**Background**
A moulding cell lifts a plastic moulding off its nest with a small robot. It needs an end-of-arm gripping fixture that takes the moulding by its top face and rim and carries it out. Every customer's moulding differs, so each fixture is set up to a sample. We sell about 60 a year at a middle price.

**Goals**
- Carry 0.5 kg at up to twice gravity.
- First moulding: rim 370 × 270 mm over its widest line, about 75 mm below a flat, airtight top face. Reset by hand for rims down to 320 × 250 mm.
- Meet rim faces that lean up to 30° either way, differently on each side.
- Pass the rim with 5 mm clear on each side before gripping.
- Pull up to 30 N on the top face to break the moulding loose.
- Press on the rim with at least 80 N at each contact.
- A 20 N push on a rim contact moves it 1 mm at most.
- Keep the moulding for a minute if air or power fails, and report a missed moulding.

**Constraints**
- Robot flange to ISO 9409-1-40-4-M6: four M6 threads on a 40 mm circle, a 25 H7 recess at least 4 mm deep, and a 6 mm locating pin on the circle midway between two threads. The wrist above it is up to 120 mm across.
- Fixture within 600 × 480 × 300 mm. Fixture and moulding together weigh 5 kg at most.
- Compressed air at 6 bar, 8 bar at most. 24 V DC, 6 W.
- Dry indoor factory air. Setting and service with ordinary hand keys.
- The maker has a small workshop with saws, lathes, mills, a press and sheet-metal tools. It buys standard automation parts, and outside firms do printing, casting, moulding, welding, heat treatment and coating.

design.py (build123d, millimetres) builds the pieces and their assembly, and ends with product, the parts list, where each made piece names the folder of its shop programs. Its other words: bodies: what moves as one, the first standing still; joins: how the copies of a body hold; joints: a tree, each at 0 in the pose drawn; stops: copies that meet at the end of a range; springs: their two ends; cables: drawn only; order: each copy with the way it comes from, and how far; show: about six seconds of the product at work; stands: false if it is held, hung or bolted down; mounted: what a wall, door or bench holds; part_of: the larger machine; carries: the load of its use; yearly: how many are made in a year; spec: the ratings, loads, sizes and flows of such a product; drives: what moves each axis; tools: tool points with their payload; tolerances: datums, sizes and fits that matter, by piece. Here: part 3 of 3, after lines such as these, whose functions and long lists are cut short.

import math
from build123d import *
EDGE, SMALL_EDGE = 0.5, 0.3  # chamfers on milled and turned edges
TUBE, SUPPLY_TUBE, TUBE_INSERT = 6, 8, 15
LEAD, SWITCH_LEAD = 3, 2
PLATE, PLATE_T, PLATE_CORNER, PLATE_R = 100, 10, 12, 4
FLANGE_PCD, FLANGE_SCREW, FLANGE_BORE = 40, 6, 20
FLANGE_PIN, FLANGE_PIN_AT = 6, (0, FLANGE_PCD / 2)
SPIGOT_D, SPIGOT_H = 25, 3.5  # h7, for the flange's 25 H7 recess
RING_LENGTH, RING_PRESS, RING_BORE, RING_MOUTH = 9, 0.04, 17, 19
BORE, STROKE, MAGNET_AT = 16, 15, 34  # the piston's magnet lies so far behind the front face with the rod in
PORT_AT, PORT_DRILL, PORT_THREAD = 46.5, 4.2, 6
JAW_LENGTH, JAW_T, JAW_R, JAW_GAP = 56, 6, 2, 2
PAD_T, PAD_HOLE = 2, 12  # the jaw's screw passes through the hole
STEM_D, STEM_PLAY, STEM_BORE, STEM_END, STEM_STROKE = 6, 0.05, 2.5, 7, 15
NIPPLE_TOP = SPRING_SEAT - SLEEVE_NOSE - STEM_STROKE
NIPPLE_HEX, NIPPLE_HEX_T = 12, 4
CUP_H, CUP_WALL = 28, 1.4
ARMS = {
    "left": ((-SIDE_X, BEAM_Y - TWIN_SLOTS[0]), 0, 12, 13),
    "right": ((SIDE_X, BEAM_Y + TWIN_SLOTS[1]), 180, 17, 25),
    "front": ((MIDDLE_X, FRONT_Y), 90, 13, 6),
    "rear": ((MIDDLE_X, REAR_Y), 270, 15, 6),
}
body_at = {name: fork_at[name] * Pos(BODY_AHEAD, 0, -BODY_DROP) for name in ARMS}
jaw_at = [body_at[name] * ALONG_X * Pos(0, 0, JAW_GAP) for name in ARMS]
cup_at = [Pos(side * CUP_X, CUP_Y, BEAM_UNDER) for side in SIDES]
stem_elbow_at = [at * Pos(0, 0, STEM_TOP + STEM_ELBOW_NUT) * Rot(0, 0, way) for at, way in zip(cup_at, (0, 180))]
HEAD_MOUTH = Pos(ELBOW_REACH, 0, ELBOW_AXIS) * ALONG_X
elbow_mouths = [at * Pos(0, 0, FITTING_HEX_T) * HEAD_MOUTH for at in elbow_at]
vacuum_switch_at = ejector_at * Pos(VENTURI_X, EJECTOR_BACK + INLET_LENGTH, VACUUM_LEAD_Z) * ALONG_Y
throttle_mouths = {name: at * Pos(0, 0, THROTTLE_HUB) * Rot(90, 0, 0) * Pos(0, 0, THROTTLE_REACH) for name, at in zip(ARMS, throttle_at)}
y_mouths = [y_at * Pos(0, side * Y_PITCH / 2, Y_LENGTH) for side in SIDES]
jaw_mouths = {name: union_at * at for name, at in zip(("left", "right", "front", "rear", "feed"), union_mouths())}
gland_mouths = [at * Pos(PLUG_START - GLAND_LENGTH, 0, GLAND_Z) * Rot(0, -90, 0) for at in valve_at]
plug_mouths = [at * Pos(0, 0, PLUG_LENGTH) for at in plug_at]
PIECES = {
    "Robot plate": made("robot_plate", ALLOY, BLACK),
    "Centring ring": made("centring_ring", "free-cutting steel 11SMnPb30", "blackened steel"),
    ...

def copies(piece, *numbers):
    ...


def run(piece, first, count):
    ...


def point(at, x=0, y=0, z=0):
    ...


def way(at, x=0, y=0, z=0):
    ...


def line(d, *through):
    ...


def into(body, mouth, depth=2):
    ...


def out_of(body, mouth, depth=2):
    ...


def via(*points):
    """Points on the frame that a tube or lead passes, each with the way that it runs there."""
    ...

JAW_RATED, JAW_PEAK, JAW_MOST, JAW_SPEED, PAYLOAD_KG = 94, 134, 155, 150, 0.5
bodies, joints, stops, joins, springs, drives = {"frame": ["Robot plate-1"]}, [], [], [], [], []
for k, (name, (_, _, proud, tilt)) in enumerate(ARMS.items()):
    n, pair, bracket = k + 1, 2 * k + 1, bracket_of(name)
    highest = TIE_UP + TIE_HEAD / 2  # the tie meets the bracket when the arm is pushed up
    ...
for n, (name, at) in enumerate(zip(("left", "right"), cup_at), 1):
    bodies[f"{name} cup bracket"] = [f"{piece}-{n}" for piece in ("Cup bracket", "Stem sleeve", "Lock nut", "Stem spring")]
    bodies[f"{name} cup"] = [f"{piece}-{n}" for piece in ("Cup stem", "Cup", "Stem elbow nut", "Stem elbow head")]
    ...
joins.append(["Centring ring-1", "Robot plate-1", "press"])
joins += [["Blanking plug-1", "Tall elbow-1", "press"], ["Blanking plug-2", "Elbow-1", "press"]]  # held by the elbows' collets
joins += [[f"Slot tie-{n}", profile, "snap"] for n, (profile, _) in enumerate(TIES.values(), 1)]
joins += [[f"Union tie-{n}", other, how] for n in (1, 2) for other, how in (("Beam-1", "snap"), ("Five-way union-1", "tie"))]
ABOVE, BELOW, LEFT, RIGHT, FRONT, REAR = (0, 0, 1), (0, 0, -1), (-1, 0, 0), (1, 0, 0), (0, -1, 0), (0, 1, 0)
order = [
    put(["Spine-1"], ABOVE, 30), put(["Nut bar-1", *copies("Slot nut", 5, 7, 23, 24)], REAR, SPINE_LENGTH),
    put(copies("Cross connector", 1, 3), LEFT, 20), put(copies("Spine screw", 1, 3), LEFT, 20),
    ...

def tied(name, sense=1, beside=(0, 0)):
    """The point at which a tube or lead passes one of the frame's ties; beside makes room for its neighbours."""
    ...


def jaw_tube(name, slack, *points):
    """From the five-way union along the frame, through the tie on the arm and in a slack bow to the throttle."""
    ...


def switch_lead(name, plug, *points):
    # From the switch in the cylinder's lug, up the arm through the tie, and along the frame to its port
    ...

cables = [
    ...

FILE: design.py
    line(TUBE, out_of("frame", y_mouths[0]), *via(((-33, -15, 143), (5, -9, -5))), tied("left cup"),
         *via(((-36, -69, 143), (-4, -8, 4)), ((-55, -85, 163), (-7, -1, 7))), into("left cup", stem_elbow_at[0] * HEAD_MOUTH)),
    line(TUBE, out_of("frame", y_mouths[1]), *via(((-23, 4, 149), (10, -1, 1)), ((14, 3, 154), (10, -2, 0)), ((34, -14, 145), (1, -9, -4))), tied("right cup"),
         *via(((34, -67, 142), (2, -9, 4)), ((55, -87, 163), (7, -1, 7))), into("right cup", stem_elbow_at[1] * HEAD_MOUTH)),
    line(TUBE, out_of("frame", elbow_mouths[1]), *via(((100, 47, 222), (-6, 3, -7)), ((75, 31, 182), (-2, -7, -7))), into("frame", jaw_mouths["feed"])),
    jaw_tube("left", ((-15, 20, 9), (-5, 4, -8)), *via(((6, -24, 157), LEFT), ((-20, -24, 157), LEFT)), tied("left tube", -1),
             *via(((-105, 4, 133), (-5, 5, -7)), ((-184, 51, 125), (-10, 1, -1)))),
    jaw_tube("right", ((-21, 23, 7), (-6, 4, -7)), tied("right tube"), *via(((157, -4, 132), (2, 8, -7)), ((190, 38, 125), (10, 2, -2)))),
    jaw_tube("front", ((-16, 20, 9), (-5, 3, -8)), *via(((27, 22, 165), (-9, 1, 0)), ((-12, 24, 161), (-10, -1, -6)), ((-26, 2, 140), (0, -9, -4))),
             tied("front tube", 1, (-1.1, 0)), *via(((-16, -76, 127), (2, -9, -4)), ((-8, -110, 124), (3, -9, -2)))),
    jaw_tube("rear", ((-16, 20, 9), (-5, 3, -8)), *via(((61, 34, 176), (0, 10, 1)), ((55, 61, 170), (-5, 7, -5))), tied("rear tube", 1, (1.1, 0)),
             *via(((40, 159, 142), (0, 9, -4)), ((33, 194, 127), (-7, 7, -2)))),
    line(LEAD, out_of("frame", gland_mouths[0]), *via(((122, 4, 235), (0, 9, -4)), ((123, 21, 227), (1, 9, -4)), ((131, 58, 191), (-1, 4, -9))),
         tied("right leads", -1, (0, 1.7)), *via(((57, 73, 155), (-9, 4, 1)), ((28, 80, 166), (-9, 0, 5))), into("frame", plug_mouths[3])),
    line(LEAD, out_of("frame", gland_mouths[1]), *via(((121, 13, 235), (-4, 7, -6)), ((125, 50, 196), (1, 4, -9))),
         tied("right leads", -1, (-1.5, -1.5)), *via(((58, 61, 157), (-10, 1, 1)), ((28, 66, 166), (-9, 1, 4))), into("frame", plug_mouths[1])),
    line(SWITCH_LEAD, out_of("frame", vacuum_switch_at), *via(((-126, 62, 171), (6, 4, -7))), tied("left leads", 1, (-1.2, 0)),
         *via(((-44, 67, 154), (9, 2, -4)), ((-2, 69, 148), (10, -1, 1)), ((22, 62, 174), (-2, -1, 10))), into("frame", plug_mouths[0])),
    switch_lead("left", 2, *via(((-185, 52, 119), (8, 5, 3)), ((-141, 67, 137), (9, 0, 5))), tied("left leads", 1, (1.2, 0)),
                *via(((-39, 72, 148), (10, 1, 0)), ((2, 74, 150), (10, 0, 2)), ((22, 74, 177), (-4, 0, 9)))),
    switch_lead("right", 4, *via(((185, 50, 123), (-9, 4, 1)), ((140, 67, 135), (-8, 0, 6))), tied("right leads", -1, (1.9, -1.3)),
                *via(((53, 75, 149), (-9, 4, 2)), ((25, 86, 167), (-6, 1, 8)))),
    switch_lead("front", 5, *via(((-3, -107, 120), (-4, 9, 2)), ((-16, -72, 123), (-7, 7, 2))), tied("front tube", -1, (3.1, 0)),
                *via(((-30, 1, 137), (2, 10, 0))), tied("front lead", -1), *via(((-10, 72, 145), (7, 7, 2)), ((19, 92, 163), (-2, 4, 9)))),
    switch_lead("rear", 6, *via(((25, 187, 125), (6, -8, 2)), ((35, 150, 139), (-3, -8, 5))), tied("rear tube", -1, (-3.1, 0)),
                *via(((21, 90, 172), (-6, 0, 8)))),
]

GRIPS, STEMS = [f"{name} grip" for name in ARMS], ["left stem", "right stem"]

# Set by hand to a larger sample: arms out and up, elbows upright, cups forward
SETTING = {f"{name} {axis}": value for name, (_, _, _, tilt) in ARMS.items() for axis, value in (("reach", -8), ("height.slide", -8), ("elbow", -tilt))}
SETTING |= {"left cup reach": -10, "right cup reach": -10}
show = [
    {"move": SETTING, "seconds": 1.2},
    {"move": dict.fromkeys(STEMS, STEM_STROKE), "seconds": 0.8},  # the cups land on the moulding
    {"move": dict.fromkeys(STEMS, 0), "seconds": 0.7},  # the robot rises until the stems reach their stops
    {"move": dict.fromkeys(GRIPS, STROKE), "seconds": 0.8},  # the jaws hug its rim from four sides
    {"move": dict.fromkeys(GRIPS, STROKE), "seconds": 0.6},  # only then does the robot pull it off, and carry it out
    {"move": dict.fromkeys(GRIPS, 0), "seconds": 0.7},  # once it is set down and the vacuum is off
    {"move": dict.fromkeys(SETTING, 0), "seconds": 1.2},
]

# The cups' 0.85 bar is below the air outside, not above it
flows = [{"of": "air", "bar": 0.85, "in": point(cup, z=NIPPLE_TOP - NIPPLE_HEX_T - CUP_H / 2), "out": point(elbow * HEAD_MOUTH, z=-TUBE_INSERT / 2),
          "bore": 2}
         for cup, elbow in zip(cup_at, stem_elbow_at)]
flows += [{"of": "air", "bar": 6, "in": point(throttle_mouths[name], z=-TUBE_INSERT / 2), "out": point(body_at[name], x=-PORT_AT),
           "bore": 1.5} for name in ARMS]

product = {
    "name": "End-of-arm gripping fixture",
    "yearly": 60,
    "pieces": PIECES,
    "bodies": bodies,
    "joins": joins,
    "joints": joints,
    "stops": stops,
    "springs": springs,
    "drives": drives,
    "tools": [{"on": f"Jaw pad-{n}", "at": point(at, z=JAW_T + PAD_T), "payload_kg": PAYLOAD_KG} for n, at in enumerate(jaw_at, 1)],
    "cables": cables,
    "order": order,
    "show": show,
    "carries": [{"on": copies("Cup stem", 1, 2), "newtons": 10}, {"on": run("Jaw plate", 1, 4), "newtons": 10}],  # the payload at twice gravity
    "stands": False,
    "mounted": ["Robot plate-1"],
    "part_of": "industrial robot",
    "tolerances": {
        "Centring ring": {"features": [{"at": [SPIGOT_D / 2, 0, SPIGOT_H / 2], "size": "h7"},
                                       {"at": [(FLANGE_BORE + RING_PRESS) / 2, 0, -RING_LENGTH / 2], "size": "js7"}]},
        "Robot plate": {"features": [{"at": [*at, PLATE_T / 2], "size": "H7"} for at in ((0, 0), FLANGE_PIN_AT)]},
    },
    "spec": {
        "grams": 3700,
        "volts": 24,
        "watts": 6,
        "mates": [["Robot plate-1", f"PCD {FLANGE_PCD}"]],
        "flows": flows,
        "work": [{"drive": grip, "by": "fluid", "out": grip, "travel": STROKE, "newtons": 80, "rated": JAW_RATED} for grip in GRIPS],
        "loads": [*[{"in": body, "bar": 8} for body in run("Cylinder body", 1, 4)],
                  *[{"on": f"Jaw plate-{n}", "newtons": JAW_MOST, "way": way(at, z=-1), "at": point(at, y=JAW_LENGTH / 2 - EDGE, z=JAW_T)}
                    for n, at in enumerate(jaw_at, 1)]],
    },
}
